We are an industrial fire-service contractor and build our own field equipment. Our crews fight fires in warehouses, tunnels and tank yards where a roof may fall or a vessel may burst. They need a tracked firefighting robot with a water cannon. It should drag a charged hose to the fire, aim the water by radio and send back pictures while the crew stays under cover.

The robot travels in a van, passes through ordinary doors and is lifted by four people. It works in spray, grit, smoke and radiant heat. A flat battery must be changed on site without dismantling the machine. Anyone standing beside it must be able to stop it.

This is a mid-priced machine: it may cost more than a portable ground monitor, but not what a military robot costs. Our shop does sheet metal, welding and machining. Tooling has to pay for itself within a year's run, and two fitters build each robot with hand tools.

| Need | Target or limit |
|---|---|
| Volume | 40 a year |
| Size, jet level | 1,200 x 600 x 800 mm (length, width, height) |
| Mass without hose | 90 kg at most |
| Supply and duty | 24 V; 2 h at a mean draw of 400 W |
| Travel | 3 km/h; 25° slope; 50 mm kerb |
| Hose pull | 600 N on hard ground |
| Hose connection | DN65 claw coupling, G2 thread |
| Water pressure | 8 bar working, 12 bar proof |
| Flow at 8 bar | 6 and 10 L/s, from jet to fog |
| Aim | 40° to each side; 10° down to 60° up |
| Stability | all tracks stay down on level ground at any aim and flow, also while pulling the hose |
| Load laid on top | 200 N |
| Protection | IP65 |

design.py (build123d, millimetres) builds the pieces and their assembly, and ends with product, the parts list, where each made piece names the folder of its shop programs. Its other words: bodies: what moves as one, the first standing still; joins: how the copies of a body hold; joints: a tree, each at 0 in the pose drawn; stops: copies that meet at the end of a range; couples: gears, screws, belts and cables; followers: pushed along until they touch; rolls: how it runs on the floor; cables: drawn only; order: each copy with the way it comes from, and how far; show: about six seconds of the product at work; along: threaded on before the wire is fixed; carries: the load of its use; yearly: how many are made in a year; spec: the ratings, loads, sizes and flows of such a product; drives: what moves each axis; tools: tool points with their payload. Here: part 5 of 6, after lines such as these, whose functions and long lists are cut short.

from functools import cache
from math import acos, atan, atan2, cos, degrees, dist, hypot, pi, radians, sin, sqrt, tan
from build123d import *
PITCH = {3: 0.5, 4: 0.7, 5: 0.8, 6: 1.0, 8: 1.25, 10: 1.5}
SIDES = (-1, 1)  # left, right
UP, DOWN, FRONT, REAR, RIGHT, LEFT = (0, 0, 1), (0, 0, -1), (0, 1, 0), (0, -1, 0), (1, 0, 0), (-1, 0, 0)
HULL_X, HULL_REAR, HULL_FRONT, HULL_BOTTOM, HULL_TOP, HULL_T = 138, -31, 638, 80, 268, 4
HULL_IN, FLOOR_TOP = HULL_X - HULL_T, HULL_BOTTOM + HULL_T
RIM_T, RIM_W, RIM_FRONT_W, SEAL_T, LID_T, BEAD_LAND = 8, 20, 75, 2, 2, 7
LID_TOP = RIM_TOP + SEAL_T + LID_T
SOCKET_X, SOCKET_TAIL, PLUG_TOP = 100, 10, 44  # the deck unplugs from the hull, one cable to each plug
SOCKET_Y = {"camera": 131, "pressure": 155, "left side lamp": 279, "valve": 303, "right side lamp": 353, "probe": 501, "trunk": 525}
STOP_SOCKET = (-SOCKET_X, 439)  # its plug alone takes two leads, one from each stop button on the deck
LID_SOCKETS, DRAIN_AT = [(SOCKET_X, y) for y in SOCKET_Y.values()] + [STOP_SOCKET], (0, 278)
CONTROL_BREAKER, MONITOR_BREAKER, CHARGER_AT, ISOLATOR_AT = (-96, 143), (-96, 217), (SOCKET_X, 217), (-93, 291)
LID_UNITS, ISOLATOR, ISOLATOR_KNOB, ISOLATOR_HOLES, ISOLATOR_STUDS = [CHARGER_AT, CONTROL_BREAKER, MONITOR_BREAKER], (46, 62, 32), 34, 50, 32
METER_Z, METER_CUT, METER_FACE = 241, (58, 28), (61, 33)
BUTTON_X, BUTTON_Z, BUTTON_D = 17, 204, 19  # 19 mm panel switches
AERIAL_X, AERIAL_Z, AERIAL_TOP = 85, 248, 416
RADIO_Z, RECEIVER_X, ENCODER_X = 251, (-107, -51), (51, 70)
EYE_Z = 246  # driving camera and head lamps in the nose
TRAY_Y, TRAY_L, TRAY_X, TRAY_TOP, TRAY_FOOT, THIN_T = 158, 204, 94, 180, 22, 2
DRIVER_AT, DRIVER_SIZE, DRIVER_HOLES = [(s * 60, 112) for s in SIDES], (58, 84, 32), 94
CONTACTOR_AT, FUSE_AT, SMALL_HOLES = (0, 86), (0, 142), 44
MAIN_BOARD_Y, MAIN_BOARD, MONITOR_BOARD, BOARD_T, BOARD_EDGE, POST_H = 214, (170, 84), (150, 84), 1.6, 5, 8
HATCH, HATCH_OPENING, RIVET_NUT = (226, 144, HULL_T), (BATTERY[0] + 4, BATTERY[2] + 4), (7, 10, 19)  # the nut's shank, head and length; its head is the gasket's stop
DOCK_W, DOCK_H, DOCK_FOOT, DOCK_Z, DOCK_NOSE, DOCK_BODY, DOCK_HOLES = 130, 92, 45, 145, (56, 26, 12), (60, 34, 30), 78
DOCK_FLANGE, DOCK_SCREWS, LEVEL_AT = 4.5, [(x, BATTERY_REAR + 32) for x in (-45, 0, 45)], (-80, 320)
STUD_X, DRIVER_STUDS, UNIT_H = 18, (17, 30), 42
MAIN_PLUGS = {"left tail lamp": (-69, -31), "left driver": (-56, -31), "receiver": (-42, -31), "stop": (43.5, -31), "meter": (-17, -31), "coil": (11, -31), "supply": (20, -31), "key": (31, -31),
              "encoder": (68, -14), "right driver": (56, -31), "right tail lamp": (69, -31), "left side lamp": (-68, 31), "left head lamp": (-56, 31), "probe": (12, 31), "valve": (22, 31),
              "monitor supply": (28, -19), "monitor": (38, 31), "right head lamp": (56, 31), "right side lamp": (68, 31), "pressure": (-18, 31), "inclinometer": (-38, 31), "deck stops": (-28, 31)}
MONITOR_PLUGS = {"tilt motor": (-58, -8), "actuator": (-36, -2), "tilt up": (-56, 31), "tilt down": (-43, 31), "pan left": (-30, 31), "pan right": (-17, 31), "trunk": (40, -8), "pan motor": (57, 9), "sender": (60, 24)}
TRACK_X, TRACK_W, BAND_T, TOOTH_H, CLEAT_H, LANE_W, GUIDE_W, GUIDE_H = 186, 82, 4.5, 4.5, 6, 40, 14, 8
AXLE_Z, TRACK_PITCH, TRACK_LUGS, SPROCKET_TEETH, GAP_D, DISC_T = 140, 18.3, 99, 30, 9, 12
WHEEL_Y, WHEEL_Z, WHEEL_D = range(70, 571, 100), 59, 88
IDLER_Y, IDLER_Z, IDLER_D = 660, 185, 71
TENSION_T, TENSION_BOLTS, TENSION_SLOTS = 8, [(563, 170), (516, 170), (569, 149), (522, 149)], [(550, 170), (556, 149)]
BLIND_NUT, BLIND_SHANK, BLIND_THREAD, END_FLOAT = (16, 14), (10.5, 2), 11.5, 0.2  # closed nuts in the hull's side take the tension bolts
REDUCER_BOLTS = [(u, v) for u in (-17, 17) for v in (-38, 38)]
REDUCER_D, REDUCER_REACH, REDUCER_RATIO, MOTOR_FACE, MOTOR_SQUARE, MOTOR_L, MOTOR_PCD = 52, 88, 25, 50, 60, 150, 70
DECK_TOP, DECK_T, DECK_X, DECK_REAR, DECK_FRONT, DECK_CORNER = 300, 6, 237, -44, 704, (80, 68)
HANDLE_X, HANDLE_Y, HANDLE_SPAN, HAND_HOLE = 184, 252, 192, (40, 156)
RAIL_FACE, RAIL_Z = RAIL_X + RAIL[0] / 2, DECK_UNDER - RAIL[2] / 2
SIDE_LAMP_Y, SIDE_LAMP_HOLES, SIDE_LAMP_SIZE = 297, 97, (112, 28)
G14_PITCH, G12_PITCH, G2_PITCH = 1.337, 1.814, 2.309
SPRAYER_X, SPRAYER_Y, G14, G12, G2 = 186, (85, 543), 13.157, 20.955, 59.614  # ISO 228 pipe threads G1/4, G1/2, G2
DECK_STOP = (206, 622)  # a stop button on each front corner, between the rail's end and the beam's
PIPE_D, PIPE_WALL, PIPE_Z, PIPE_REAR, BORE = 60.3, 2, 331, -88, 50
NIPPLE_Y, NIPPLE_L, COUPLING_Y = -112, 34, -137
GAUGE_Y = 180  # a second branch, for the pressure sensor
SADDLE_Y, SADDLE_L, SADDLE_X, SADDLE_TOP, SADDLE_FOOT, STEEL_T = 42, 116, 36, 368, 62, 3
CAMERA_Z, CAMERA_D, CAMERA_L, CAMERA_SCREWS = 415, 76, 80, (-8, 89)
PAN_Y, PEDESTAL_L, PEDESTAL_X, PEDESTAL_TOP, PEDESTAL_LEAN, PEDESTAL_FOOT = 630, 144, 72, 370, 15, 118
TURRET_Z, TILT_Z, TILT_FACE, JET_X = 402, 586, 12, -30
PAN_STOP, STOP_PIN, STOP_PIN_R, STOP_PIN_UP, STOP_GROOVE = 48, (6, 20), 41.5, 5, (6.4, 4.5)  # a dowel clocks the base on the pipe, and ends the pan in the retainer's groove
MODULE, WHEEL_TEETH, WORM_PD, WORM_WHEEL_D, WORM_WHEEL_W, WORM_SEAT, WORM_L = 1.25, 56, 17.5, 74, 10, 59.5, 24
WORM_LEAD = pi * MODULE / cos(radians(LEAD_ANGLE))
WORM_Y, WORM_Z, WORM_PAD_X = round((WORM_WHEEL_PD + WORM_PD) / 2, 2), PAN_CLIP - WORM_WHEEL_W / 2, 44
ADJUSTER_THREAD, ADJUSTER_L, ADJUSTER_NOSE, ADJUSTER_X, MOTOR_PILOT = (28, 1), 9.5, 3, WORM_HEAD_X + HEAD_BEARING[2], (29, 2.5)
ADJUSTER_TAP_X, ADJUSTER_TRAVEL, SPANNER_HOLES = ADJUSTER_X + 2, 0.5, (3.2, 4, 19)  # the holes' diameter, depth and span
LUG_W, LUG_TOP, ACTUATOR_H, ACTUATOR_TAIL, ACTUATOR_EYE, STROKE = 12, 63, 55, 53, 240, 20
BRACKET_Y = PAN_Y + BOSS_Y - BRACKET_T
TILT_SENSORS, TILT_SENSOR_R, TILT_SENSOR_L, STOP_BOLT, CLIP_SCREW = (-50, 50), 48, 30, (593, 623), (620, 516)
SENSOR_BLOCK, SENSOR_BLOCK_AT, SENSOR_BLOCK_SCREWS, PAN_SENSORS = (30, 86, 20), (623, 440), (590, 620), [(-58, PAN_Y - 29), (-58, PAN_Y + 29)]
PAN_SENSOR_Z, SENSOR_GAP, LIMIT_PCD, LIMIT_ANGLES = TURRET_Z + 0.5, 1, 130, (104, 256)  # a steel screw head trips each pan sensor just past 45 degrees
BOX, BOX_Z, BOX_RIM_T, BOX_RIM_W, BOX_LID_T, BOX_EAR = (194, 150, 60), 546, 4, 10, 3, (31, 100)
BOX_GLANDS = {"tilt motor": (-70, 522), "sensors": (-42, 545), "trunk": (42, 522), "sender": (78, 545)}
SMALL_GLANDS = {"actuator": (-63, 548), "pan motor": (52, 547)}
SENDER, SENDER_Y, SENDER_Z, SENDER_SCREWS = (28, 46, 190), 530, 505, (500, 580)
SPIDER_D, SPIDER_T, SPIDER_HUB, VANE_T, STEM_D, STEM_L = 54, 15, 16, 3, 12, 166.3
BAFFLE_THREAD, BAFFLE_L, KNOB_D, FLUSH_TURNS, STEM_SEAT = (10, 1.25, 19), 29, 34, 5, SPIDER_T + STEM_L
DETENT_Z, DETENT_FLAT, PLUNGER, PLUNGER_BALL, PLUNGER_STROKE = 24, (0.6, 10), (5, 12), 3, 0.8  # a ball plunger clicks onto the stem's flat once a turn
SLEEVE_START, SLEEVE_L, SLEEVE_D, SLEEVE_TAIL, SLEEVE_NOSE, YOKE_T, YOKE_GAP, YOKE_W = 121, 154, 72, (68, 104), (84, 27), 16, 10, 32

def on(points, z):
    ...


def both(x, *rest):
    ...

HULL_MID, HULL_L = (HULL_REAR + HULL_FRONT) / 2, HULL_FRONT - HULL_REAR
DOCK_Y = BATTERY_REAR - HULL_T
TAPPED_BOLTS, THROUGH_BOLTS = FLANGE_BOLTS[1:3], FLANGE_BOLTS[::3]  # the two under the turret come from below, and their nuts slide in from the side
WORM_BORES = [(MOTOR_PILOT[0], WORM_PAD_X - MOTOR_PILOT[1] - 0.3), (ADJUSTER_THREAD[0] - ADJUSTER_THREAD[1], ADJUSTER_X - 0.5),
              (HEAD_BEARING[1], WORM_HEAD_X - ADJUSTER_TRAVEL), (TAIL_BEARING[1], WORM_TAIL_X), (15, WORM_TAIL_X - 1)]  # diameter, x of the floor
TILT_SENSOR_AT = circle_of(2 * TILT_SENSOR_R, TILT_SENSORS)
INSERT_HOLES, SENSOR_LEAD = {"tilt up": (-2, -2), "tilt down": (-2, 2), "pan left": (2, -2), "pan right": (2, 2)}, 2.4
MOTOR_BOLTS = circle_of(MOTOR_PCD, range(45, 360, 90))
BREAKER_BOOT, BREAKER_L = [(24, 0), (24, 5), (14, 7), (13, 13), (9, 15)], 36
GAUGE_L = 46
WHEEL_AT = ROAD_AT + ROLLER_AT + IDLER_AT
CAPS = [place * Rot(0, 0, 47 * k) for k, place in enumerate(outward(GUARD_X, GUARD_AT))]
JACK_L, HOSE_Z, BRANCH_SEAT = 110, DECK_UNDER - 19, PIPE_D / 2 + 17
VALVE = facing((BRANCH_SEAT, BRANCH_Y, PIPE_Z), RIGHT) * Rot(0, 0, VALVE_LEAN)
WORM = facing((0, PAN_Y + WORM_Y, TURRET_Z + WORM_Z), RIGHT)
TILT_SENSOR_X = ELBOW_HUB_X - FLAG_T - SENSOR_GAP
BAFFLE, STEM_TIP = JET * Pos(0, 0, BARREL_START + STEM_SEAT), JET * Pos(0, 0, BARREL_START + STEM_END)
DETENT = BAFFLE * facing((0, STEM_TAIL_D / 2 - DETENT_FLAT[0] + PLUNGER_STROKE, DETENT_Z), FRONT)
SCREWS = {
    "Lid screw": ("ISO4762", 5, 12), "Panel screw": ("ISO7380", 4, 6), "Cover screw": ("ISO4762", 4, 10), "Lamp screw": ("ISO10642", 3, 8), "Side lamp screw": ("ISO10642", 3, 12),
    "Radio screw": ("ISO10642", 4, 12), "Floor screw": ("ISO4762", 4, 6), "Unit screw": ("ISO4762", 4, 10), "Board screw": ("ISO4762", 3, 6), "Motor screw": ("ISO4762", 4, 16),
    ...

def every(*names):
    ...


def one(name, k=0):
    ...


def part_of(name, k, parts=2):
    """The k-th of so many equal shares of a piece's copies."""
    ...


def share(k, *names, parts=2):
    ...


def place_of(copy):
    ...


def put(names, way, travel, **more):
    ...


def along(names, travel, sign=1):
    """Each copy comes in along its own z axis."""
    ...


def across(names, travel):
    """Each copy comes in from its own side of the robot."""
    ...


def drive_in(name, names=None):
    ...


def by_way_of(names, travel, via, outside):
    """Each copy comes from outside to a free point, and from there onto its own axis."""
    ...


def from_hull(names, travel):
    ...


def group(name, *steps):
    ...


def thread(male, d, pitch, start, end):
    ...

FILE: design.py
def tapped(points, size, depth, way=DOWN):
    return [thread(False, size, PITCH[size], p, Vector(p) + Vector(way) * depth) for p in points]


def axial(male, d, pitch, start, end):
    return [thread(male, d, pitch, (0, 0, start), (0, 0, end))]


ALU, SHEET, CAST, INOX, STEEL, RUBBER = "aluminium 6061-T6", "aluminium 5052-H32", "aluminium A356", "stainless steel 304", "mild steel S235", "rubber EPDM"
RED, BLACK, ANODISED, PLASTIC = "#e02a1e paint", "#17181a paint", "#26272a anodised", "black plastic"
MADE = {
    (SHEET, BLACK): ["Hull floor", "Hull side", "Rear wall", "Hull rim", "Hull lid", "Camera hood", "Head bracket", "Control box", "Box rim", "Box lid", "Tow lug"],
    (SHEET, RED): ["Side panel"], (SHEET, "aluminium"): ["Tray", "Battery strap", "Battery stop", "Battery hatch"], ("acetal (POM)", PLASTIC): ["Battery rail"],
    (ALU, RED): ["Deck", "Outer plate", "Inner plate", "Axle strip", "Rear cover", "Pan base", "Retainer"],
    (ALU, ANODISED): ["Bearing housing", "Sprocket hub", "Sprocket disc", "Left arm", "Right arm", "Standoff", "Trim washer", "Tension plate", "Tension sleeve", "Tension bar", "Guard roller", "Guard cap", "Deck rail",
                      "Road wheel", "Top roller", "Idler", "Deck spacer", "Wheel spacer", "Idler spacer", "Sensor block", "Nozzle barrel", "Spider", "Baffle", "Spray sleeve", "Sleeve yoke"],
    (ALU, BLACK): ["Deck beam", "Vent box"], (CAST, RED): ["Turret", "Outlet elbow"], (STEEL, BLACK): ["Bumper", "Bumper tab"], (STEEL, "zinc steel"): ["Tilt flag"],
    (INOX, BLACK): ["Deck pipe", "Riser", "Pipe flange", "Inlet nipple", "Branch nipple", "Pedestal", "Pedestal rib", "Saddle", "Saddle end"],
    ("stainless steel 303", "stainless steel"): ["Stub axle", "Wheel axle", "Idler axle", "Guard spacer", "Baffle stem", "Worm adjuster"],
    ("stainless steel 420", "stainless steel"): ["Drive shaft"],  # from quenched and tempered bar, 600 MPa
    ("case-hardening steel 16MnCr5", "steel"): ["Worm"], ("phosphor bronze", "bronze"): ["Tilt coupler"],
    (RUBBER, "black rubber"): ["Box gasket"], ("foam", "black rubber"): ["Lid gasket", "Hatch gasket", "Battery pad"], (RUBBER, "#2f9478 rubber"): ["Flange gasket", "Nozzle gasket"], ("FR4", "green"): ["Main board", "Monitor board"],
}
pieces = {name: {"folder": name.lower().replace(" ", "_"), "material": material, "finish": finish} for (material, finish), names in MADE.items() for name in names}
pieces["Spider"]["threads"] = axial(False, 8, PITCH[8], 0, SPIDER_T)
pieces["Baffle"]["threads"] = axial(False, *BAFFLE_THREAD[:2], 0, BAFFLE_THREAD[2])
pieces["Baffle stem"]["threads"] = axial(True, 8, PITCH[8], 0, SPIDER_T - 3) + axial(True, *BAFFLE_THREAD[:2], STEM_SEAT + 3, STEM_SEAT + 17)
pieces["Worm adjuster"]["threads"] = axial(True, *ADJUSTER_THREAD, ADJUSTER_NOSE, ADJUSTER_L)
pieces["Turret"]["threads"] = [thread(False, *ADJUSTER_THREAD, *[(x, WORM_Y, WORM_Z) for x in (WORM_BORES[0][1], ADJUSTER_TAP_X)])]
pieces |= {name: {"bought": f"{standard} M{size}x{length}", "finish": "stainless steel"} for name, (standard, size, length) in SCREWS.items()}
pieces |= {name: {"bought": kind, "finish": "stainless steel"} for name, kind in (("Axle washer", "ISO7089 M10"), ("Flange washer", "ISO7089 M10"), ("Stop washer", "ISO7089 M10"), ("Stop nut", "ISO4032 M10"),
                                                                                 ("Jack nut", "ISO4032 M6"), ("Unit nut", "ISO4032 M4"), ("Limit nut", "ISO4032 M4"), ("Guard nut", "ISO7040 M8"),
                                                                                 ("Pan sensor nut", "ISO4035 M5x0.5"), ("Board post", "STANDOFF M3x10"), ("Cable gland", "GLAND M16"),
                                                                                 ("Small gland", "GLAND M12"), ("Tab washer", "ISO7089 M8"), ("Hood washer", "ISO7089 M5"), ("Flange nut", "ISO4032 M10"),
                                                                                 ("Stop pin", f"ISO2338 {STOP_PIN[0]}x{STOP_PIN[1]}"))}
pieces["Limit screw"]["finish"] = "zinc steel"
pieces["Tilt motor screw"]["finish"] = pieces["Tail screw"]["finish"] = RED
pieces["Grease plug"] = {"bought": "ISO4026 M6x6", "finish": RED}
# Screws without a lock nut or lock washer go in with threadlocker. On those through the hull's and the box's walls, on the bearing housings,
# the pan motor's face and the pipe threads it is a sealant. The swivels, the worm and the tilt coupler are packed with waterproof grease. None of these is drawn
pieces |= {name: {"bought": "ORING 55x2.5"} for name in ("Swivel seal", "Sleeve seal")}
pieces["Dust seal"] = {"bought": "ORING 66x2"}


def buy(kind, material, *parts):
    """parts: (name, finish, grams) and, if it has any, its threads."""
    for name, finish, grams, *threads in parts:
        pieces[name] = {"bought": kind, "material": material, "finish": finish, "grams": grams, **({"threads": threads[0]} if threads else {})}


SWITCH_THREAD = axial(True, BUTTON_D, 1, 0, -12)
buy(f"corded flame-resistant rubber track {TRACK_W} x {TRACK_PITCH} x {TRACK_LUGS}, with a guide lug at each pitch", "rubber", ("Track", "#2b2b2a rubber", 1850))
buy("right-angle planetary reducer 25:1, 52 mm, 40 N m, hollow shaft 16 mm", "steel",
    ("Reducer", "aluminium", 1250, tapped(on(REDUCER_BOLTS, 0), 6, 8) + tapped([(MOTOR_FACE, u, v - REDUCER_REACH) for u, v in MOTOR_BOLTS], 4, 12, LEFT)), ("Reducer output", "steel", 200), ("Reducer input", "steel", 110))
buy("brushless servo motor 60 mm, 24 V 600 W 3000 rpm 1.9 N m, with spring brake and encoder", "steel", ("Drive motor", BLACK, 1500), ("Motor rotor", "steel", 550))
buy("stainless ball bearing 6905-2RS 25 x 42 x 9", "stainless steel", ("Shaft bearing inner", "stainless steel", 15), ("Shaft bearing outer", "stainless steel", 27))
for name, kind, inner, outer in (("Hub bearing", "6003-2RS 17 x 35 x 10", 14, 25), ("Wheel bearing", "6003-2RS C3 17 x 35 x 10", 14, 25), ("Guard bearing", "608-2RS 8 x 22 x 7", 4, 8)):
    buy(f"stainless ball bearing {kind}", "stainless steel", (f"{name} inner", "stainless steel", inner), (f"{name} outer", "stainless steel", outer))
buy("stainless angular contact ball bearing 708 AC 8 x 22 x 7", "stainless steel", ("Worm tail inner", "stainless steel", 4), ("Worm tail outer", "stainless steel", 8))
buy("stainless angular contact ball bearing 7000 AC 10 x 26 x 8", "stainless steel", ("Worm head inner", "stainless steel", 6), ("Worm head outer", "stainless steel", 13))
buy("stainless four-point ball bearing 60 x 78 x 10, sealed 2RS", "stainless steel", ("Swivel bearing inner", "stainless steel", 40), ("Swivel bearing outer", "stainless steel", 66))
buy("shaft lip seal NBR 30 x 40 x 5", "rubber NBR", ("Shaft seal", "black rubber", 5))
buy("parallel key DIN 6885 A 5 x 5 x 25", "steel", ("Drive key", "steel", 5))
buy("parallel key DIN 6885 A 8 x 7 x 36", "steel", ("Hub key", "steel", 15))
buy("spring pin ISO 8752 4 x 10", "stainless steel", ("Disc pin", "stainless steel", 0.6))
buy("self-clinching blind nut M8, closed end", "stainless steel", ("Blind nut", "stainless steel", 18, axial(False, 8, PITCH[8], -BLIND_SHANK[1], BLIND_THREAD)))
buy("bonded washer M8, 8.7 x 13 x 1, stainless with NBR lip", "stainless steel", ("Standoff seal", "stainless steel", 0.5))
buy("bonded washer M10, 10.7 x 16 x 1.5, stainless with NBR lip", "stainless steel", ("Roller seal", "stainless steel", 1.1))
buy("spacer 5.3 x 8 x 2", "stainless steel", ("Lid stop", "stainless steel", 0.4))
buy("one-way enclosure drain M12 x 1.5, IP66", "brass", ("Drain", "steel", 16, axial(True, 12, 1.5, 0, -HULL_T - 4)))
buy("weld nut DIN 929 M5", "stainless steel", ("Weld nut", BLACK, 1.7, axial(False, 5, PITCH[5], -0.7, 4)))
buy("wedge-lock washer M8, wide", "stainless steel", ("Lock washer", "stainless steel", 3))
buy("stainless circlip DIN 471 60 x 2", "stainless steel", ("Circlip", "stainless steel", 13))
buy("split PTFE guide ring 60 x 57 x 9.7", "PTFE", ("Guide ring", "#6b5a45 plastic", 6))
pieces["Circlip"]["flexible"] = pieces["Guide ring"]["flexible"] = True
buy("throated worm wheel CuSn12, module 1.25, 56 teeth, right hand, bored 59.5", "phosphor bronze", ("Worm wheel", "bronze", 125))
buy("LiFePO4 battery pack 25.6 V 34 Ah with thermistor and protection board for 100 A, 200 A peak, slide-in", "ABS", ("Battery", "#24488c plastic", 7400))
buy("floating drawer connector, two poles of 150 A, with studs and M14 charging inlet", "PA6", ("Battery socket", PLASTIC, 110, axial(True, 14, 1, DOCK_BODY[2], DOCK_BODY[2] + 6)))
buy("battery isolator switch with resettable 80 A trip, 48 V DC, IP67 with its panel seal", "PA6", ("Isolator", PLASTIC, 170, tapped([(0, s * ISOLATOR_HOLES / 2, 0) for s in SIDES], 4, 8)))
buy("closed-end rivet nut M5, flat head, sealed", "stainless steel", ("Hatch nut", "stainless steel", 4, axial(False, 5, PITCH[5], SEAL_T, 4 - RIVET_NUT[2])))
buy("two-axis inclinometer 5 V, 60 degrees, analogue", "PA6", ("Inclinometer", PLASTIC, 30))
buy("pressure transmitter 16 bar, G1/2 female, 24 V, 4 to 20 mA, IP67", "stainless steel", ("Pressure sensor", "stainless steel", 95, axial(False, G12, G12_PITCH, 0, 14)))
buy("cone strainer DN50, 250 long, 1 mm mesh, with sprung push-in rim", "stainless steel", ("Strainer", "stainless steel", 70))
buy("spring ball plunger M5 x 12, 14 N, with locking patch", "stainless steel", ("Plunger", "stainless steel", 1.2, axial(True, PLUNGER[0], PITCH[5], 0, PLUNGER[1])), ("Plunger ball", "stainless steel", 0.1))
buy("wide washer DIN 9021 4.3 x 12 x 1", "stainless steel", ("Baffle washer", "stainless steel", 0.8))
buy("dowel pin 4 x 18 with threaded end and drawing nut", "stainless steel", ("Arm pin", "stainless steel", 3))
buy("hardened thick washer 5.3 x 10 x 2", "stainless steel", ("Arm washer", "stainless steel", 0.9))
buy("servo driver 24 V, 30 A rated, 70 A peak, with brake output", "aluminium", ("Servo driver", ANODISED, 290))
buy("DC contactor 24 V coil, 150 A", "PA6", ("Contactor", PLASTIC, 150))
buy("bolt-down fuse 125 A with 30 A tap, in its holder", "PA6", ("Main fuse", PLASTIC, 50))
buy("radio control receiver 5 V, two aerial sockets", "ABS", ("Receiver", PLASTIC, 40, tapped(both((RECEIVER_X[1] - RECEIVER_X[0]) / 2, 0, 0), 4, 10, UP)))
buy("video encoder 24 V 3 W, two channels", "aluminium", ("Video encoder", ANODISED, 50, tapped(both((ENCODER_X[1] - ENCODER_X[0]) / 2, 0, 0), 4, 10, UP)))
buy("video transmitter 24 V 8 W with two folding aerials", "aluminium", ("Video sender", BLACK, 290, tapped([(-SENDER[0] / 2, 0, z - SENDER_Z) for z in SENDER_SCREWS], 4, 8, RIGHT)))
buy("blade aerial 2.4 GHz with M8 bulkhead stud", "ABS", ("Blade aerial", PLASTIC, 25, axial(True, 8, 1, 0, -HULL_T - 4)))
buy("lock nut M8 x 1", "brass", ("Aerial nut", "brass", 1.3, axial(False, 8, 1, 0, 3)))
buy("sensor lock nut M8 x 1", "brass", ("Sensor nut", "steel", 1.3, axial(False, 8, 1, 0, 3)))
buy("battery meter 24 V, snap-in 58 x 28, IP65 with its seal", "ABS", ("Battery meter", "#3d4642 plastic", 20))
buy("emergency stop switch 19 mm, 24 V 5 A, latching, potted with its lead, IP67", "PA6", ("Stop button", "steel", 25, SWITCH_THREAD), ("Stop head", "#e8321c plastic", 8))
buy("key switch 19 mm, 24 V 10 A, IP65", "stainless steel", ("Key switch", "stainless steel", 30, SWITCH_THREAD))
buy("charging socket 19 mm, 29 V 10 A, with cap", "PA6", ("Charging socket", PLASTIC, 20, SWITCH_THREAD))
buy("charging plug M14 x 1 with 10 A fuse and blocking diode", "PA6", ("Charging plug", PLASTIC, 14, axial(False, 14, 1, 0, 6.5)))
buy("circuit breaker 19 mm, 24 V 5 A, push to reset, IP65", "PA6", ("Control breaker", PLASTIC, 25, SWITCH_THREAD))
buy("circuit breaker 19 mm, 24 V 10 A, push to reset, IP65", "PA6", ("Monitor breaker", PLASTIC, 25, SWITCH_THREAD))
buy("bulkhead camera 19 mm, 24 V 3 W, 130 degree lens, IP67", "aluminium", ("Front camera", BLACK, 80, SWITCH_THREAD))
buy("panel nut M19 x 1", "brass", ("Switch nut", "steel", 4, axial(False, BUTTON_D, 1, 0, 3)))
buy("round panel socket M16, two poles of 16 A and five for signals, IP67", "brass", ("Socket", "steel", 20, axial(True, 16, 1.5, 0, -SOCKET_TAIL) + axial(True, 16, 0.75, 4, 13)))
buy("round cable plug M16, two poles of 16 A and five for signals, IP67", "PA6", ("Plug", PLASTIC, 20, axial(False, 16, 0.75, 4, 13)))
buy("gland lock nut M16 x 1.5", "brass", ("Gland nut", "steel", 3, axial(False, 16, 1.5, 0, 3)))
buy("gland lock nut M12 x 1.5", "brass", *[(name, "steel", 2, axial(False, 12, 1.5, 0, 3)) for name in ("Small gland nut", "Drain nut")])
buy("gland insert M16 for four leads of 2.4 mm", "rubber NBR", ("Gland insert", "black rubber", 0.7))
buy("LED lamp, four lenses, 24 V 4 W, IP67, with its sealing pad", "aluminium", ("Lamp", BLACK, 22), ("Lamp lens", "chrome", 10))
buy("LED warning lamp, six lenses, 24 V 6 W, IP67", "aluminium", ("Side lamp", BLACK, 28), ("Side lamp lens", "chrome", 14))
pieces["Lamp lens"]["material"] = pieces["Side lamp lens"]["material"] = "PC"
buy("screw-in membrane vent M12 x 1.5, IP69K, with its O-ring", "stainless steel", ("Vent membrane", "stainless steel", 12, axial(True, 12, 1.5, 0, -6)))
buy("bow handle 192 mm", "aluminium", ("Handle", "chrome", 50, tapped([(0, s * HANDLE_SPAN / 2, 0) for s in SIDES], 4, 12)))
buy("bulkhead adapter G1/4", "stainless steel", ("Sprayer fitting", "stainless steel", 65, axial(True, G14, G14_PITCH, 0, -DECK_T - 9) + axial(False, G14, G14_PITCH, 23, 12)))
buy("fog nozzle G1/4, 1.5 mm", "brass", ("Sprayer", "brass", 50, axial(True, G14, G14_PITCH, 0, -9)))
buy("push-in tee G1/4 female, 8 mm hose", "brass", ("Hose tee", "steel", 40, axial(False, G14, G14_PITCH, 0, -11)))
buy("push-in blanking plug 8 mm", "PA6", ("Hose plug", PLASTIC, 1.3))
buy("motorised ball valve G1/2, 24 V 5 W, closes without power, with hand knob and 8 mm push-in outlet", "brass", ("Spray valve", BLACK, 190, axial(False, G12, G12_PITCH, 0, 14)), ("Valve drive", PLASTIC, 120))
buy("claw hose coupling DN65, G2 female, with its seal", "aluminium", ("Coupling", "#c9cacb paint", 480, axial(False, G2, G2_PITCH, NIPPLE_Y - COUPLING_Y, 47)), ("Coupling seal", "black rubber", 20))
buy("outdoor camera 24 V 5 W, IP67", "aluminium", ("Camera", BLACK, 330), ("Camera light", "white plastic", 1), ("Camera bezel", "#8d8f92 plastic", 5))
buy("air temperature probe Pt1000 on its foot", "stainless steel", ("Temperature probe", "#3a3b3e paint", 70))
buy("right-angle gear motor 24 V 55 W, 225 rpm, 2 N m, with absolute encoder", "steel", ("Pan motor", BLACK, 720), ("Pan motor shaft", "steel", 25))
buy("gear motor 24 V 30 W, 1.7 rpm, 25 N m, with holding brake and absolute encoder", "steel", ("Tilt motor", RED, 1500), ("Tilt motor shaft", "steel", 80))
buy("linear actuator 24 V 15 W, 300 N, 20 mm stroke, self-locking, with end switches", "aluminium", ("Actuator", RED, 560, tapped([(-LUG_W / 2, 0, ACTUATOR_TAIL)], 6, 8, LEFT)), ("Actuator rod", "stainless steel", 60))
buy("inductive proximity sensor M8 x 1, 24 V PNP, normally closed, 2 mm range", "brass", ("Tilt sensor", "steel", 12, axial(True, 8, 1, 0, TILT_SENSOR_L)))
buy("inductive proximity sensor M5 x 0.5, 24 V PNP, normally closed, 1.5 mm range", "stainless steel", ("Pan sensor", "steel", 7, axial(True, 5, 0.5, 28, 54)))
buy("cable clip 8 mm", "PA6", ("Cable clip", PLASTIC, 1))

NAMES = ("left", "right")
SHAFT_PARTS = ("Reducer output", "Drive shaft", "Drive key", "Hub key", "Shaft bearing inner", "Sprocket hub", "Sprocket disc", "Disc screw", "Disc pin", "Hub bearing outer")
WHEELS = [copy for k in (0, 1) for copy in share(k, "Road wheel", "Top roller", "Idler")]
TURRET_PARTS = ("Turret", "Retainer", "Retainer screw", "Swivel bearing outer", "Worm tail outer", "Worm head outer", "Pan motor", "Pan motor screw", "Head bracket", "Bracket screw", "Tilt motor", "Tilt motor screw",
                "Tilt sensor", "Sensor nut", "Stop bolt", "Stop washer", "Stop nut", "Cable clip", "Clip screw", "Sensor block", "Block screw", "Pan sensor", "Pan sensor nut", "Control box", "Box rim", "Box gasket", "Box lid", "Box screw", "Box lid screw",
                "Video sender", "Sender screw", "Monitor board", "Upper stop screw", "Grease plug", "Dust seal", "Worm adjuster")
NOZZLE_PARTS = ("Outlet elbow", "Tilt flag", "Flag screw", "Tilt motor shaft", "Tilt coupler", "Nozzle gasket", "Nozzle barrel", "Nozzle screw", "Spider", "Baffle stem", "Baffle washer", "Baffle screw", "Sleeve seal", "Guide ring", "Actuator", "Tail screw")
LID_NUTS, BOX_NUTS = every("Gland nut")[:len(LID_SOCKETS)], every("Gland nut")[len(LID_SOCKETS):] + every("Small gland nut")
bodies = {"chassis": every("Hull floor"),
          "turret": every(*TURRET_PARTS, "Cable gland", "Gland insert", "Small gland") + share(1, "Board post", "Board screw") + BOX_NUTS,
          "pan worm": every("Worm", "Worm tail inner", "Worm head inner", "Pan motor shaft"),
          "nozzle": every(*NOZZLE_PARTS) + share(1, "Swivel bearing inner", "Circlip", "Swivel seal"),
          "baffle": every("Baffle", "Plunger"), "detent ball": every("Plunger ball"),
          "sleeve": every("Spray sleeve", "Sleeve yoke", "Yoke screw", "Clamp screw", "Actuator rod")}
PAN_RANGE, TILT_RANGE = [-45, 45], [-15, 70]  # the limit sensors trip about a degree beyond; the hard stops lie at 48, -21 and 75
joints = [{"name": "pan", "type": "hinge", "on": "chassis", "moves": "turret", "at": [0, PAN_Y, TURRET_Z], "axis": UP, "range": PAN_RANGE},
          {"name": "pan worm", "type": "hinge", "on": "turret", "moves": "pan worm", "at": list(WORM.position), "axis": RIGHT},
          {"name": "tilt", "type": "hinge", "on": "turret", "moves": "nozzle", "at": [0, PAN_Y, TILT_Z], "axis": RIGHT, "range": TILT_RANGE},
          {"name": "spray", "type": "slide", "on": "nozzle", "moves": "sleeve", "at": [JET_X, PAN_Y + SLEEVE_START, TILT_Z], "axis": REAR, "range": [0, STROKE]},
          {"name": "flow", "type": "screw", "on": "nozzle", "moves": "baffle", "at": list(BAFFLE.position), "axis": FRONT, "pitch": BAFFLE_THREAD[1], "range": [0, 360 * FLUSH_TURNS], "holds_by": ["Plunger ball-1", "Baffle stem-1"]},
          {"name": "detent", "type": "slide", "on": "baffle", "moves": "detent ball", "at": list(DETENT.position), "axis": UP, "range": [0, PLUNGER_STROKE]}]
couples = [{"follows": "pan worm", "drive": "pan", "ratio": -WHEEL_TEETH, "between": ["Worm-1", "Worm wheel-1"]}]
# Pan and spray have no brake of their own: the worm (4 degrees of lead) and the actuator's screw lock themselves
drives = [{"joint": "pan", "by": every("Pan motor", "Pan motor shaft"), "rated": 25, "peak": 45, "speed": 24, "brake": True},  # greased, 2 N m x 56 x 0.4 at peak; rated even at 0.25
          {"joint": "tilt", "by": every("Tilt motor", "Tilt motor shaft"), "rated": 25, "peak": 40, "speed": 10, "brake": True},
          {"joint": "spray", "by": every("Actuator", "Actuator rod"), "rated": 300, "peak": 450, "speed": 5, "brake": True}]


def add_wheel(name, parts, axis=LEFT):
    bodies[name] = parts
    joints.append({"name": name, "type": "hinge", "on": "chassis", "moves": name, "at": list(place_of(parts[0]).position), "axis": axis})


for k, side in enumerate(NAMES):
    add_wheel(f"{side} track", share(k, *SHAFT_PARTS))
    add_wheel(f"{side} rotor", share(k, "Motor rotor", "Reducer input"), FRONT)
    couples.append({"follows": f"{side} rotor", "drive": f"{side} track", "ratio": REDUCER_RATIO, "between": share(k, "Reducer input", "Reducer output"), "unit": True})
    drives.append({"joint": f"{side} track", "by": share(k, "Drive motor", "Motor rotor"), "rated": 40, "peak": 80, "speed": 720, "brake": True})  # 1.9 N m x 25 x 0.85
for k, wheel in enumerate(WHEELS):
    side = k // len(WHEEL_AT)
    add_wheel(wheel.lower(), [wheel, one("Wheel bearing outer", k), one("Wheel bearing outer", k + len(WHEELS))])
    couples.append({"follows": wheel.lower(), "drive": f"{NAMES[side]} track", "between": [wheel, part_of("Sprocket disc", side)[1]], "belt": one("Track", side)})
for k, roller in enumerate(every("Guard roller")):
    add_wheel(roller.lower(), share(k, "Guard roller", "Guard cap", "Cap screw", "Guard bearing outer", parts=len(CAPS)))


def joined(how, first, second):
    first, second = (every(names) if isinstance(names, str) else names for names in (first, second))
    return [[copy, second[k * len(second) // len(first)], how] for k, copy in enumerate(first)]


joins = [  # all welds are TIG
    *joined("weld", "Hull side", "Hull floor"), *joined("weld", "Rear wall", "Hull floor"), *joined("weld", "Hull side", "Rear wall"), *joined("weld", "Hull side", "Hull rim"),
    *joined("weld", "Rear wall", "Hull rim"), *joined("weld", "Hull floor", "Hull rim"), *joined("weld", "Deck beam", "Hull rim"), *joined("weld", "Bumper tab", "Bumper"), *joined("weld", "Box rim", "Control box"),
    *joined("weld", "Riser", "Deck pipe"), *joined("weld", "Riser", "Pipe flange"), *joined("weld", "Pedestal", "Pipe flange"), *joined("weld", "Inlet nipple", "Deck pipe"),
    *joined("weld", "Branch nipple", "Deck pipe"), *joined("weld", "Saddle end", "Saddle"), *joined("weld", "Saddle end", "Deck pipe"), *joined("weld", "Weld nut", "Saddle"),
    *joined("weld", "Vent box", "Rear wall"), *joined("weld", "Tow lug", "Hull floor"), *joined("weld", "Pedestal rib", "Pedestal"), *joined("crimp", "Hatch nut", "Hull floor"),
    *joined("press", "Wheel bearing outer", WHEELS * 2), *joined("press", "Shaft bearing outer", "Bearing housing"), *joined("press", "Shaft seal", "Bearing housing"),
    *joined("press", "Shaft bearing inner", "Drive shaft"), *joined("press", "Hub bearing outer", "Sprocket hub"), *joined("press", "Hub bearing inner", "Stub axle"),
    *joined("press", "Worm wheel", "Pan base"), *joined("press", "Swivel bearing inner", every("Pan base", "Outlet elbow")), *joined("press", "Board post", every("Tray", "Control box")),
    *joined("press", "Hose plug", ["Hose tee-2"]),  # the tee's collet grips it
    *joined("press", "Blind nut", "Hull side"), *joined("press", "Disc pin", "Sprocket hub"), *joined("press", "Stop pin", "Pan base"), *joined("press", "Gland insert", ["Cable gland-2"]),
    *joined("press", "Spider", "Nozzle barrel"), *joined("press", "Strainer", "Inlet nipple"), *joined("press", "Arm pin", every("Left arm", "Right arm")), *joined("clamp", "Sleeve yoke", "Spray sleeve"),
    *joined("glue", "Lamp lens", "Lamp"), *joined("glue", "Side lamp lens", "Side lamp"), *joined("glue", every("Battery pad", "Hatch gasket"), "Battery hatch"), *joined("snap", "Battery meter", "Rear wall"),
]


def bearing(name, k=0, parts=1):
    return share(k, f"{name} inner", f"{name} outer", parts=parts)


order = [{"put": every("Hull floor")}, *put("Tow lug-1", DOWN, 30), *across("Hull side", 40), *group("rear wall", "Rear wall-1", along("Vent box", 15)), *put("@rear wall", REAR, 30)]
order += put("Hull rim-1", UP, 30) + put("Deck beam-1", FRONT, 30) + along("Hatch nut", 25)
order += from_hull("Blind nut", 30) + along("Drain", 15) + from_hull("Drain nut", 15)
# Inner plates, standoffs and axles
ROAD_BOLTS, ROLLER_BOLTS = every("Inner axle bolt")[:12], every("Inner axle bolt")[12:]
order += across("Inner plate", 30) + along("Standoff", 20) + from_hull(every("Standoff seal", "Roller seal"), 30) + from_hull("Standoff screw", 30) + along("Wheel axle", 20) + across(part_of("Tension plate", 0), 100) + along("Idler axle", 20)
order += by_way_of(ROAD_BOLTS, 30, (0, HULL_MID, WHEEL_Z), (0, 450, 0)) + from_hull(ROLLER_BOLTS, 30) + by_way_of("Idler bolt", 30, (0, IDLER_Y, IDLER_Z), (0, 80, 0))
# Track drives
for k, (s, side) in enumerate(zip(SIDES, NAMES)):
    way, back = (s, 0, 0), (-s, 0, 0)
    order += group(f"{side} drive", share(k, "Reducer", "Reducer output", "Reducer input"), put(share(k, "Drive motor", "Motor rotor"), FRONT, 40), drive_in("Motor screw", part_of("Motor screw", k)))
    order += [{"put": [f"@{side} drive"], "path": [[-s * 3, 0, 0], [-s * 19, 22, 0], [0, 0, 220]]}]
    order += group(f"{side} shaft", one("Drive shaft", k), put(share(k, "Drive key", "Hub key"), FRONT, 15))
    order += group(f"{side} housing", one("Bearing housing", k), put(bearing("Shaft bearing", k, 2), back, 20), put(one("Shaft seal", k), way, 15), put(f"@{side} shaft", way, 60))
    order += put(f"@{side} housing", way, 50) + drive_in("Housing screw", part_of("Housing screw", k))
    inner_disc, outer_disc = part_of("Sprocket disc", k)
    order += group(f"{side} hub", one("Sprocket hub", k), along(part_of("Disc pin", k), 15), put(bearing("Hub bearing", k, 2), way, 20), put(inner_disc, back, 15), drive_in("Disc screw", part_of("Disc screw", 2 * k, 4)), put(one("Stub axle", k), way, 20))
    order += put(f"@{side} hub", way, 70)
    for n in range(k * len(WHEEL_AT), (k + 1) * len(WHEEL_AT)):
        inner, outer = (bearing("Wheel bearing", m, 2 * len(WHEELS)) for m in (n, n + len(WHEELS)))
        order += group(f"wheel {n + 1}", WHEELS[n], put(inner, back, 15), put(outer, way, 15)) + put(f"@wheel {n + 1}", way, 90)
    order += put(share(k, "Wheel spacer", "Idler spacer"), way, 30)
    order += put(outer_disc, way, 15) + drive_in("Disc screw", part_of("Disc screw", 2 * k + 1, 4))
# Outer plates, tensioners, guard rollers and tracks
order += across("Outer plate", 20) + along("Trim washer", 10) + drive_in("Trim screw") + across("Axle strip", 20) + across(part_of("Tension plate", 1), 20) + along("Axle washer", 10) + drive_in("Axle bolt")
for row in TENSION_SLOTS[::-1]:
    order += put([copy for copy in every("Tension sleeve") if place_of(copy).position.Z == row[1]], UP, 100)
order += along("Lock washer", 10) + drive_in("Tension bolt")
# Each arm is screwed to its stub first and then clamped where the shaft holds it, with the track off, and pinned
order += across(every("Left arm", "Right arm"), 20) + drive_in("Stub screw") + along("Arm washer", 15) + drive_in("Arm screw") + along("Arm pin", 25)
for k, (s, side) in enumerate(zip(SIDES, NAMES)):
    fixed_bar, push_bar = part_of("Tension bar", k)
    order += group(f"{side} jack", one("Jack screw", k), put(one("Jack nut", k), FRONT, 100), put(fixed_bar, FRONT, 100)) + put(push_bar, (s, 0, 0), 120) + put(f"@{side} jack", (s, 0, 0), 120)
order += along("Bar screw", 130) + put(every("Side panel"), UP, 100) + drive_in("Panel screw") + drive_in("Earth screw")
order += along(part_of("Guard spacer", 0), 10) + along("Guard roller", 20) + along(bearing("Guard bearing"), 15) + along("Guard cap", 10) + drive_in("Cap screw") + along(part_of("Guard spacer", 1), 10) + drive_in("Guard bolt")
order += [{"put": [copy], "path": [[*(14 * place_of(copy).z_axis.direction)], [0, 0, -60]]} for copy in every("Guard nut")]
order += [{"put": every("Track"), "in_place": "wound"}]  # endless: worked over the wheels with the idler slid back, set by the jack screw, and locked from outside by the four tension bolts
# Controls, lamps and electrics
order += along("Vent membrane", 15) + along("Rear cover", 20) + drive_in("Cover screw") + along("Battery meter", 25) + along(["Stop button-1", "Stop head-1"] + every("Key switch", "Front camera"), 50) + from_hull(every("Switch nut")[:3], 45)
order += along(every("Lamp", "Lamp lens"), 15) + drive_in("Lamp screw") + along("Blade aerial", 15) + from_hull("Aerial nut", 30) + along(every("Receiver", "Video encoder"), 30) + drive_in("Radio screw")
order += group("electrics", "Tray-1", along(part_of("Board post", 0), 110, -1), along(every("Servo driver", "Contactor", "Main fuse"), 20), drive_in("Unit screw"), along("Unit nut", 110),
               along("Main board", 60), drive_in("Board screw", part_of("Board screw", 0)))
order += group("dock", "Battery stop-1", along("Battery socket", 25), drive_in("Socket screw"), along("Charging plug", 15))
order += put("@electrics", UP, 220) + put("@dock", UP, 220) + along("Inclinometer", 220) + [{"put": every("Battery rail"), "path": [[0, 0, 30], [0, 320, 0]]}]
order += drive_in("Foot screw") + drive_in("Battery rail screw") + along("Battery strap", 220) + drive_in("Floor screw")
order += group("lid", "Hull lid-1", along("Socket", 15), along(LID_NUTS, 15), along(every("Charging socket", "Control breaker", "Monitor breaker"), 50), along(every("Switch nut")[3:6], 45),
               along("Isolator", 25, -1), drive_in("Isolator screw"))
order += along("Lid gasket", 20) + along("Lid stop", 10) + put("@lid", UP, 60) + drive_in("Lid screw") + along("Deck spacer", 20)
# Waterway and deck
order += group("saddle", "Saddle-1", by_way_of("Weld nut", 10, (0, SADDLE_Y, PIPE_Z), (0, 0, -60))) + group("pedestal", "Pedestal-1", put(every("Pedestal rib"), DOWN, 70))
order += group("waterway", "Deck pipe-1", along("Branch nipple", 15), put("Riser-1", UP, 70), along("Inlet nipple", 30, -1), put("@pedestal", UP, 90), along("Pipe flange", 20), put("@saddle", UP, 80),
               put(every("Saddle end"), UP, 80), along(every("Spray valve", "Valve drive"), 25), along("Pressure sensor", 25))
for k, end in enumerate(("rear", "front")):
    order += group(f"{end} bumper", one("Bumper", k), across(part_of("Bumper tab", k), 20))
order += group("deck", "Deck-1", along("Deck rail", 40, -1), drive_in("Rail screw", every("Rail screw")[:-2]), along("Handle", 40, -1), drive_in("Handle screw"), put("@rear bumper", REAR, 80), put("@front bumper", FRONT, 80), along("Tab washer", 10), drive_in("Tab bolt"),
               along(every("Side lamp", "Side lamp lens"), 15), drive_in("Side lamp screw"), along(every("Stop button")[1:] + every("Stop head")[1:], 50), along(every("Switch nut")[6:], 45), along("Sprayer fitting", 25), along("Hose tee", 25, -1), along("Hose plug", 20), along("Sprayer", 20), put("@waterway", UP, 30), drive_in("Saddle screw"),
               along(every("Coupling", "Coupling seal"), 40, -1), along("Strainer", 340, -1), put(every("Camera", "Camera light", "Camera bezel"), UP, 20), drive_in("Camera screw"),
               put("Camera hood-1", FRONT, 110), along("Hood washer", 10), drive_in("Hood screw"), along("Temperature probe", 20), drive_in("Probe screw"))
order += put("@deck", UP, 160) + drive_in("Deck bolt") + drive_in("Pedestal screw") + drive_in("Rail screw", every("Rail screw")[-2:]) + along("Plug", 110)
# Monitor
for k, swivel in enumerate(("pan", "tilt")):
    order += group(f"{swivel} retainer", one("Retainer", k), along([one("Dust seal", k)], 10, -1))
order += group("pan spigot", "Pan base-1", along("Stop pin", 25), along("Limit nut", 10), drive_in("Limit screw"), put("@pan retainer", UP, 60), put(bearing("Swivel bearing", 0, 2), UP, 50), along("Worm wheel", 40),
               along(["Circlip-1"], 25), along(part_of("Swivel seal", 0), 20))
order += group("tilt spigot", "Outlet elbow-1", put("@tilt retainer", RIGHT, 50), put(bearing("Swivel bearing", 1, 2), RIGHT, 40), along(["Circlip-2"], 25), along(part_of("Swivel seal", 1), 20),
               along("Tilt coupler", 20, -1), along("Tilt flag", 10, -1), drive_in("Flag screw"))
order += group("barrel", "Nozzle barrel-1", along("Spider", 25, -1), along("Baffle stem", 200), along("Baffle", 45), along("Baffle washer", 10), drive_in("Baffle screw"),
               along(every("Plunger", "Plunger ball"), 20), along(["Guide ring-1"], 165), along("Sleeve seal", 70), along(["Guide ring-2"], 60))
order += group("sleeve", "Spray sleeve-1", along("Sleeve yoke", 140, -1), drive_in("Clamp screw"))
order += group("box", "Control box-1", along("Box rim", 15), along(part_of("Board post", 1), 15, -1), along(every("Cable gland", "Small gland"), 15), along("Gland insert", 20),
               by_way_of(BOX_NUTS, 20, (0, BRACKET_Y - 35, BOX_Z), (0, -60, 0)))
order += group("bracket", "Head bracket-1", drive_in("Upper stop screw"))

order += group("swivels", "Turret-1", along(bearing("Worm tail"), 75), put("@pan spigot", DOWN, 50), drive_in("Retainer screw", part_of("Retainer screw", 0)),
               put("Worm-1", RIGHT, 70, lead=WORM_LEAD, at=list(WORM.position)), along(bearing("Worm head"), 30), along("Worm adjuster", 20), along(every("Pan motor", "Pan motor shaft"), 20), drive_in("Pan motor screw"),
               put("@tilt spigot", LEFT, 40), drive_in("Retainer screw", part_of("Retainer screw", 1)), along("Grease plug", 15))
order += along("Flange gasket", 10) + put("@swivels", UP, 60) + along(part_of("Flange washer", 0), 10) + drive_in("Flange bolt")
for k, (x, y) in enumerate(THROUGH_BOLTS):
    way = Vector(x, y).normalized()
    order += put(part_of("Flange washer", 1)[k], way, 30) + put(one("Flange nut", k), way, 30) + [{"put": [one("Through bolt", k)], "path": [[0, 0, -40], [0, 70 if y > 0 else -70, 0]]}]
for steps in (put("@bracket", REAR, 140), drive_in("Bracket screw"), along("Tilt sensor", 15), along("Sensor nut", 30), along("Stop washer", 10), drive_in("Stop bolt"), along("Stop nut", 12),
              along(every("Tilt motor", "Tilt motor shaft"), 35), drive_in("Tilt motor screw"),
              put("Sensor block-1", FRONT, 90), drive_in("Block screw"), along("Pan sensor", 55), along("Pan sensor nut", 12), along("Cable clip", 10), drive_in("Clip screw"),
              along("Nozzle gasket", 10), put("@barrel", FRONT, 20), drive_in("Nozzle screw"), put("@sleeve", FRONT, 170), put(every("Actuator", "Actuator rod"), UP, 40), drive_in("Tail screw"), drive_in("Yoke screw"),
              put("@box", REAR, 20), drive_in("Box screw"), put("Video sender-1", RIGHT, 170), drive_in("Sender screw"), along("Monitor board", 70), drive_in("Board screw", part_of("Board screw", 1)),
              along("Box gasket", 10), along("Box lid", 10), drive_in("Box lid screw")):
    order += steps
# The pack goes in last, and is changed the same way
order += put("Battery-1", FRONT, 320) + group("hatch", "Battery hatch-1", along(every("Hatch gasket", "Battery pad"), 15, -1)) + put("@hatch", FRONT, 40) + drive_in("Hatch screw")

# Rails: PACK   battery 25.6 V 34 Ah (100 A, 200 A peak), its socket, isolator with 80 A trip, 125 A back-up fuse, contactor -> both servo drivers, 2 x 30 A rated, 2 x 60 A peak, 16 mm2
#        CHARGE socket in the lid -> the plug's blocking diode and 10 A fuse -> battery. The socket's pins are dead
#        +24V   30 A tap of the fuse -> 5 A breaker in the lid -> main board, key switch -> meter, and by a self-resetting fuse each: six lamps, valve, pressure sensor, video encoder with both cameras, 2.7 A
#        +24RUN +24V through the three stop buttons in series -> the coils of the contactor and of the monitor's relay, 0.4 A. Pressing one, or pulling the deck buttons' plug, cuts every drive, and all brakes close
#        +24MON 30 A tap -> 10 A breaker in the lid -> 16 A relay on the main board -> trunk -> the whole monitor, 5.7 A rated, 9.3 A peak
#        +5V    a converter on each board, 1 A -> controller, RS-485, receiver, inclinometer, encoders of pan and tilt
# Track motors: one servo driver each, by the power cable (4 mm2) and the cable for brake and encoder; the drivers hang on the main board's RS-485 bus
# The main board biases that bus to its idle level. The drivers' enable line and both boards' bus transmitters are pulled off while a processor is in reset
# Pan motor with encoder: a bridge of four 50 A MOSFETs on the monitor board, which loses 0.5 W at the motor's 3.2 A; the processor holds it to 4 A by its shunt
# Tilt motor with brake and encoder (1.3 A), actuator (0.6 A): a DRV8871 each on the same board, and a MOSFET for the brake. One cable to each motor
# Four proximity sensors: inputs of the monitor board, on which a broken lead reads as a limit. Probe, pressure sensor, inclinometer, receiver, stop buttons, key switch: inputs of the main board. Valve, lamps, contactor coil: its MOSFET outputs
# The trunk carries +24MON, the bus and the video signal to the monitor; its coil gives the slack for panning. Eight plugs part the deck from the hull
def cable(d, *way, finish="black rubber"):
    """way: corners, which are rounded to their fourth number or a little over three diameters, and names of the bodies that hold the corners after them."""
    body, corners, through = "chassis", [], []
    for item in way:
        body = item if isinstance(item, str) else body
        corners += [] if isinstance(item, str) else [(body, Vector(item[:3]), sum(item[3:]) or 3.2 * d)]
    ways = [(b - a).normalized() for (_, a, _), (_, b, _) in zip(corners, corners[1:])]
    through.append((*corners[0][:2], ways[0]))
    for (body, p, r), a, b in zip(corners[1:], ways, ways[1:]):
        half = acos(min(a.dot(b), 1)) / 2
        middle = [(body, p + (b - a).normalized() * r * (1 / cos(half) - 1), (a + b).normalized())] if half > 0.2 else []
        through += [(body, p - a * r * tan(half), a), *middle, (body, p + b * r * tan(half), b)] if half > 0.02 else [(body, p, a)]
    through.append((*corners[-1][:2], ways[-1]))
    return {"d": d, "finish": finish, "through": [[body, [round(v, 2) for v in p], [round(v, 3) for v in along_it]] for body, p, along_it in through]}


def main_plug(name, z):
    """The first corners of a cable that rises from the main board to that height."""
    x, y = MAIN_PLUGS[name]
    return (x, MAIN_BOARD_Y + y, TRAY_TOP + POST_H + BOARD_T), (x, MAIN_BOARD_Y + y, z)


def box_plug(name, y):
    """From the monitor board down to its gland in the box's floor."""
    (u, v), face = MONITOR_PLUGS[name], BRACKET_Y - THIN_T - POST_H - BOARD_T
    return "turret", (u, face, BOX_Z + v), (u, y, BOX_Z + v), (*GLAND_OF[name], BOX_Z - 58)


def lid_socket(name, z):
    """The last corners of a cable that comes at that height to its socket in the lid."""
    return (SOCKET_X, SOCKET_Y[name], z), (SOCKET_X, SOCKET_Y[name], UNDER_LID)


def lid_plug(name, z):
    return (SOCKET_X, SOCKET_Y[name], ON_LID), (SOCKET_X, SOCKET_Y[name], z)


def coil(centre, r, rows):
    """Corners round a circle: (angle, height)."""
    return [(centre[0] + r * cos(radians(a)), centre[1] + r * sin(radians(a)), z) for a, z in rows]


STUD_Z, DRIVER_Z, DRIVER_Y = TRAY_TOP + UNIT_H + 5, TRAY_TOP + DRIVER_SIZE[2] + 5, DRIVER_AT[0][1] + DRIVER_STUDS[1]
PLUS, WALL = "#c0281e rubber", HULL_REAR + HULL_T
TRUNK_BEND, UNDER_LID, ON_LID = 39, LID_TOP - SOCKET_TAIL, LID_TOP + PLUG_TOP
TRUNK, BREAKER_Z, ISOLATOR_Z = (SOCKET_X, SOCKET_Y["trunk"]), LID_TOP - BREAKER_L, LID_TOP - LID_T - ISOLATOR[2] - 5
POLE_Y, POLE_Z, BREAKER_SIDE = DOCK_Y - 2 * DOCK_BODY[2] / 3, DOCK_Z + DOCK_BODY[1] / 2 + 10, CONTROL_BREAKER[0] + 8
ISOLATOR_OUT, ISOLATOR_IN = [(ISOLATOR_AT[0] + 3, ISOLATOR_AT[1] + s * ISOLATOR_STUDS / 2, ISOLATOR_Z) for s in SIDES]
GLAND_OF = BOX_GLANDS | SMALL_GLANDS | {name: (BOX_GLANDS["sensors"][0] + u, BOX_GLANDS["sensors"][1] - v) for name, (u, v) in INSERT_HOLES.items()}
TRUNK_COIL = [(*corner, TRUNK_BEND) for corner in [(*TRUNK, 374), *coil((-5, 497), 56, [(-45, 371), (-90, 369), (-135, 363), (180, 370), (135, 381), (90, 387), (45, 387)]),
                                                   *coil((-3, 486), 51, [(0, 387), (-45, 391), (-90, 396), (-135, 402), (180, 407)]), (-37, 527, 407)]] + ["turret", (*GLAND_OF["trunk"], 407, TRUNK_BEND)]
TILT_DOWN, TILT_UP = [(PAN_Y + u, TILT_Z + v) for u, v in TILT_SENSOR_AT]
SENSOR_END, VALVE_LEAD = TILT_SENSOR_X - TILT_SENSOR_L, [tuple((VALVE * Pos(-reach, 40, 20)).position) for reach in (44, 22)]
ACTUATOR_LEAD = [(-42, 582, 644, 25), "nozzle", (-14, 660, 668, 25), (-22, 686, 684, 25), (-22, 707, 684)]
SENDER_LEAD = [(*GLAND_OF["sender"], 434, 16), (24, 536, 418, 16), (24, 500, 410, 16), (111, 530, 388, 16), (111, SENDER_Y, SENDER_Z - SENDER[2] / 2)]
cables = [
    cable(8, (-STUD_X, POLE_Y, POLE_Z), (-STUD_X, POLE_Y, ISOLATOR_Z), ISOLATOR_IN, finish=PLUS),
    cable(8, ISOLATOR_OUT, (-4, ISOLATOR_OUT[1], ISOLATOR_Z), (3, 185, STUD_Z), (12, FUSE_AT[1] + 3, STUD_Z), finish=PLUS),
    cable(8, (-10, FUSE_AT[1] - 3, STUD_Z), (-10, CONTACTOR_AT[1] + 3, STUD_Z), finish=PLUS),
    cable(8, (13, CONTACTOR_AT[1], STUD_Z), (77, CONTACTOR_AT[1], STUD_Z), (77, DRIVER_Y - 3, DRIVER_Z), finish=PLUS),
    cable(8, (10, CONTACTOR_AT[1] - 3, STUD_Z), (10, 52, STUD_Z), (-43, 52, STUD_Z), (-43, DRIVER_Y - 3, DRIVER_Z), finish=PLUS),
    cable(8, (STUD_X, POLE_Y - 3, POLE_Z - 4), (STUD_X, 296, POLE_Z - 4), (-82, 272, DRIVER_Z), (-82, 180, DRIVER_Z), (-77, DRIVER_Y + 3, DRIVER_Z)),
    cable(8, (STUD_X, POLE_Y, POLE_Z), (STUD_X, POLE_Y, DRIVER_Z), (47, 270, DRIVER_Z), (50, 180, DRIVER_Z), (43, DRIVER_Y + 3, DRIVER_Z)),
    # from the fuse's tap to both breakers, and on to the main board
    cable(4, (0, FUSE_AT[1] + 11, STUD_Z - 1), (0, FUSE_AT[1] + 11, 260), (BREAKER_SIDE, CONTROL_BREAKER[1], 260), finish=PLUS),
    cable(4, (CONTROL_BREAKER[0], CONTROL_BREAKER[1] + 8, 260), (MONITOR_BREAKER[0], MONITOR_BREAKER[1] - 8, 260), finish=PLUS),
    cable(3, *main_plug("supply", 234), (*CONTROL_BREAKER, 234), (*CONTROL_BREAKER, BREAKER_Z), finish=PLUS),
    cable(3, *main_plug("monitor supply", 222), (*MONITOR_BREAKER, 230), (*MONITOR_BREAKER, BREAKER_Z), finish=PLUS),
    cable(3, *main_plug("monitor supply", 218), (30, 276, 212), (38, POLE_Y, POLE_Z - 3), (STUD_X + 3, POLE_Y, POLE_Z - 3)),
    cable(3, *main_plug("supply", 214), (2, 276, 212), (2, POLE_Y, POLE_Z - 3), (STUD_X - 3, POLE_Y, POLE_Z - 3)),
    cable(4, *main_plug("inclinometer", 222), (*LEVEL_AT, 222), (*LEVEL_AT, FLOOR_TOP + 16)),
    cable(3, *main_plug("coil", 246), (0, CONTACTOR_AT[1] + 11, 246), (0, CONTACTOR_AT[1] + 11, STUD_Z - 1)),
    cable(5, (*CHARGER_AT, LID_TOP - 22), (*CHARGER_AT, 205), (SOCKET_X, 267, 205), (0, 267, DOCK_Z), (0, DOCK_Y - DOCK_BODY[2] - 32, DOCK_Z)),
    cable(4, (0, HULL_FRONT - 18, EYE_Z), (0, 590, EYE_Z), (10, 540, 260), (10, 110, 260), (53, 60, 258), (53, WALL + 46, 258)),
    cable(4, *main_plug("key", 236), (25, 50, 240), (BUTTON_X, 22, BUTTON_Z), (BUTTON_X, HULL_REAR + 30, BUTTON_Z)),
    cable(4, *main_plug("stop", 242), (-17, 50, 240), (-BUTTON_X, 28, BUTTON_Z), (-BUTTON_X, HULL_REAR + 38, BUTTON_Z)),
    # to the stop buttons on the deck: up to their socket, and from its plug under the deck to each front corner
    cable(4, *main_plug("deck stops", 222), (*STOP_SOCKET, 222), (*STOP_SOCKET, UNDER_LID)),
    *[cable(3, (x + 2 * s, y, ON_LID), (x + 2 * s, y, 338), (x + 24 * s, y, 338), (x + 24 * s, y, 288), (s * u, 476, 288), (s * u, 565, 288), (s * u, 590, 251), (s * u, v, 251), (s * u, v, DECK_TOP - 38))
      for s in SIDES for (x, y), (u, v) in [(STOP_SOCKET, DECK_STOP)]],
    cable(3, *main_plug("meter", METER_Z), (-17, 20, METER_Z), (-10, 0, METER_Z), (-10, HULL_REAR + 12, METER_Z)),
    cable(3, *main_plug("receiver", RADIO_Z), (-90, 50, RADIO_Z), (-90, WALL + 32, RADIO_Z)),
    cable(3, *main_plug("encoder", RADIO_Z), (48, 60, RADIO_Z), (48, WALL + 46, RADIO_Z)),
    cable(3, (-AERIAL_X, WALL + 4, AERIAL_Z), (-AERIAL_X, WALL + 16, AERIAL_Z)),
    cable(3, (AERIAL_X, WALL + 4, AERIAL_Z), (AERIAL_X, 34, AERIAL_Z), (60, 36, 260), (-60, 34, 258), (-60, WALL + 32, 258)),
    # up to the lid's sockets: camera, video signal, valve, probe, pressure sensor, side lamps and trunk
    cable(5, (68, WALL + 46, RADIO_Z), (68, 60, RADIO_Z), *lid_socket("camera", 245)),
    cable(3, (58, WALL + 46, RADIO_Z), (58, 70, RADIO_Z), (84, 250, 252), (84, 490, 252), (95, 528, 252), (95, 528, UNDER_LID)),
    *[cable(4, *main_plug(name, z), *lid_socket(name, z)) for name, z in (("valve", 238), ("probe", 246), ("pressure", 254), ("left side lamp", 257), ("right side lamp", 243))],
    cable(9, *main_plug("monitor", 238), *lid_socket("trunk", 234)),
    # on from their plugs; the side lamps' leads run under the deck, and the trunk has a sleeve
    cable(5, *lid_plug("camera", 338), (12, 124, 400), (0, 98, 400), (0, CAMERA_L, 400)),
    cable(4, *lid_plug("valve", 340), (67, 325, 340), *VALVE_LEAD),
    cable(4, *lid_plug("pressure", 342), (130, SOCKET_Y["pressure"], 342), (130, GAUGE_Y + 2, PIPE_Z), (BRANCH_SEAT + GAUGE_L, GAUGE_Y, PIPE_Z)),
    cable(4, *lid_plug("probe", 336), (30, 552, 366), (-20, 552, 366), (-60, 548, 345), (-92, 560, 362), (-86, 590, 357), (-85.8, 604, 356.6)),
    cable(4, *lid_plug("left side lamp", 338), (74, 279, 338), (74, 279, 288), (-100, 364, 288), (-206, 364, 288), (-206, SIDE_LAMP_Y, RAIL_Z), (-RAIL_FACE, SIDE_LAMP_Y, RAIL_Z)),
    cable(4, *lid_plug("right side lamp", 338), (126, 353, 338), (126, 353, 288), (160, 364, 288), (206, 364, 288), (206, SIDE_LAMP_Y, RAIL_Z), (RAIL_FACE, SIDE_LAMP_Y, RAIL_Z)),
    cable(9, (*TRUNK, ON_LID), *TRUNK_COIL, *box_plug("trunk", 522)[:0:-1]),
    cable(13, (*TRUNK, ON_LID), *TRUNK_COIL, (*GLAND_OF["trunk"], 447)),
    # on the monitor; the leads of actuator and sender have sleeves
    cable(3, "turret", (49, 522, 479), (49, 522, 498), (78, 538, 498), (78, 538, 479)),  # the video signal, from the trunk to the sender's cable
    cable(8, *box_plug("tilt motor", 522), (-70, 522, 420), (-110, 550, 424), (-132, 574, 462), (-188, 630, 520), (-188, 630, 552)),
    cable(5, *box_plug("actuator", 536), (*GLAND_OF["actuator"], 428), (-96, 554, 432), (-88.5, 610, 482), (-88.5, 610, 532), (-88.5, 573, 560), (-88.5, 573, 644), *ACTUATOR_LEAD),
    cable(8, "turret", (-72, 576.2, 644), *ACTUATOR_LEAD),
    cable(5, *box_plug("sender", 534), *SENDER_LEAD),
    cable(8, "turret", (46, 507.6, 404.4), (92, 523.4, 392.8)),
    cable(5, *box_plug("pan motor", 524), (*GLAND_OF["pan motor"], 430), (55, 585, 430), (55, 585, 520), (55, 667, 520)),
    cable(SENSOR_LEAD, *box_plug("tilt up", 538), (*GLAND_OF["tilt up"], 436), (-88, 562, 440), (-85, 631, 478), (-85, 631, 526), (-90, 676, 540), (-106, 686, 570), (-117, 684, 604), (-117, *TILT_UP), (SENSOR_END, *TILT_UP)),
    cable(SENSOR_LEAD, *box_plug("tilt down", 538), (*GLAND_OF["tilt down"], 421), (-96, 546, 424), (-88, 628, 472), (-88, 631, 522), (-117, 657, 531), (-117, *TILT_DOWN), (SENSOR_END, *TILT_DOWN)),
    cable(SENSOR_LEAD, *box_plug("pan left", 538), (*GLAND_OF["pan left"], 436), (-44, 568, 436), (-48, 582, 470), (*PAN_SENSORS[0], 470), (*PAN_SENSORS[0], PAN_SENSOR_Z + 54)),
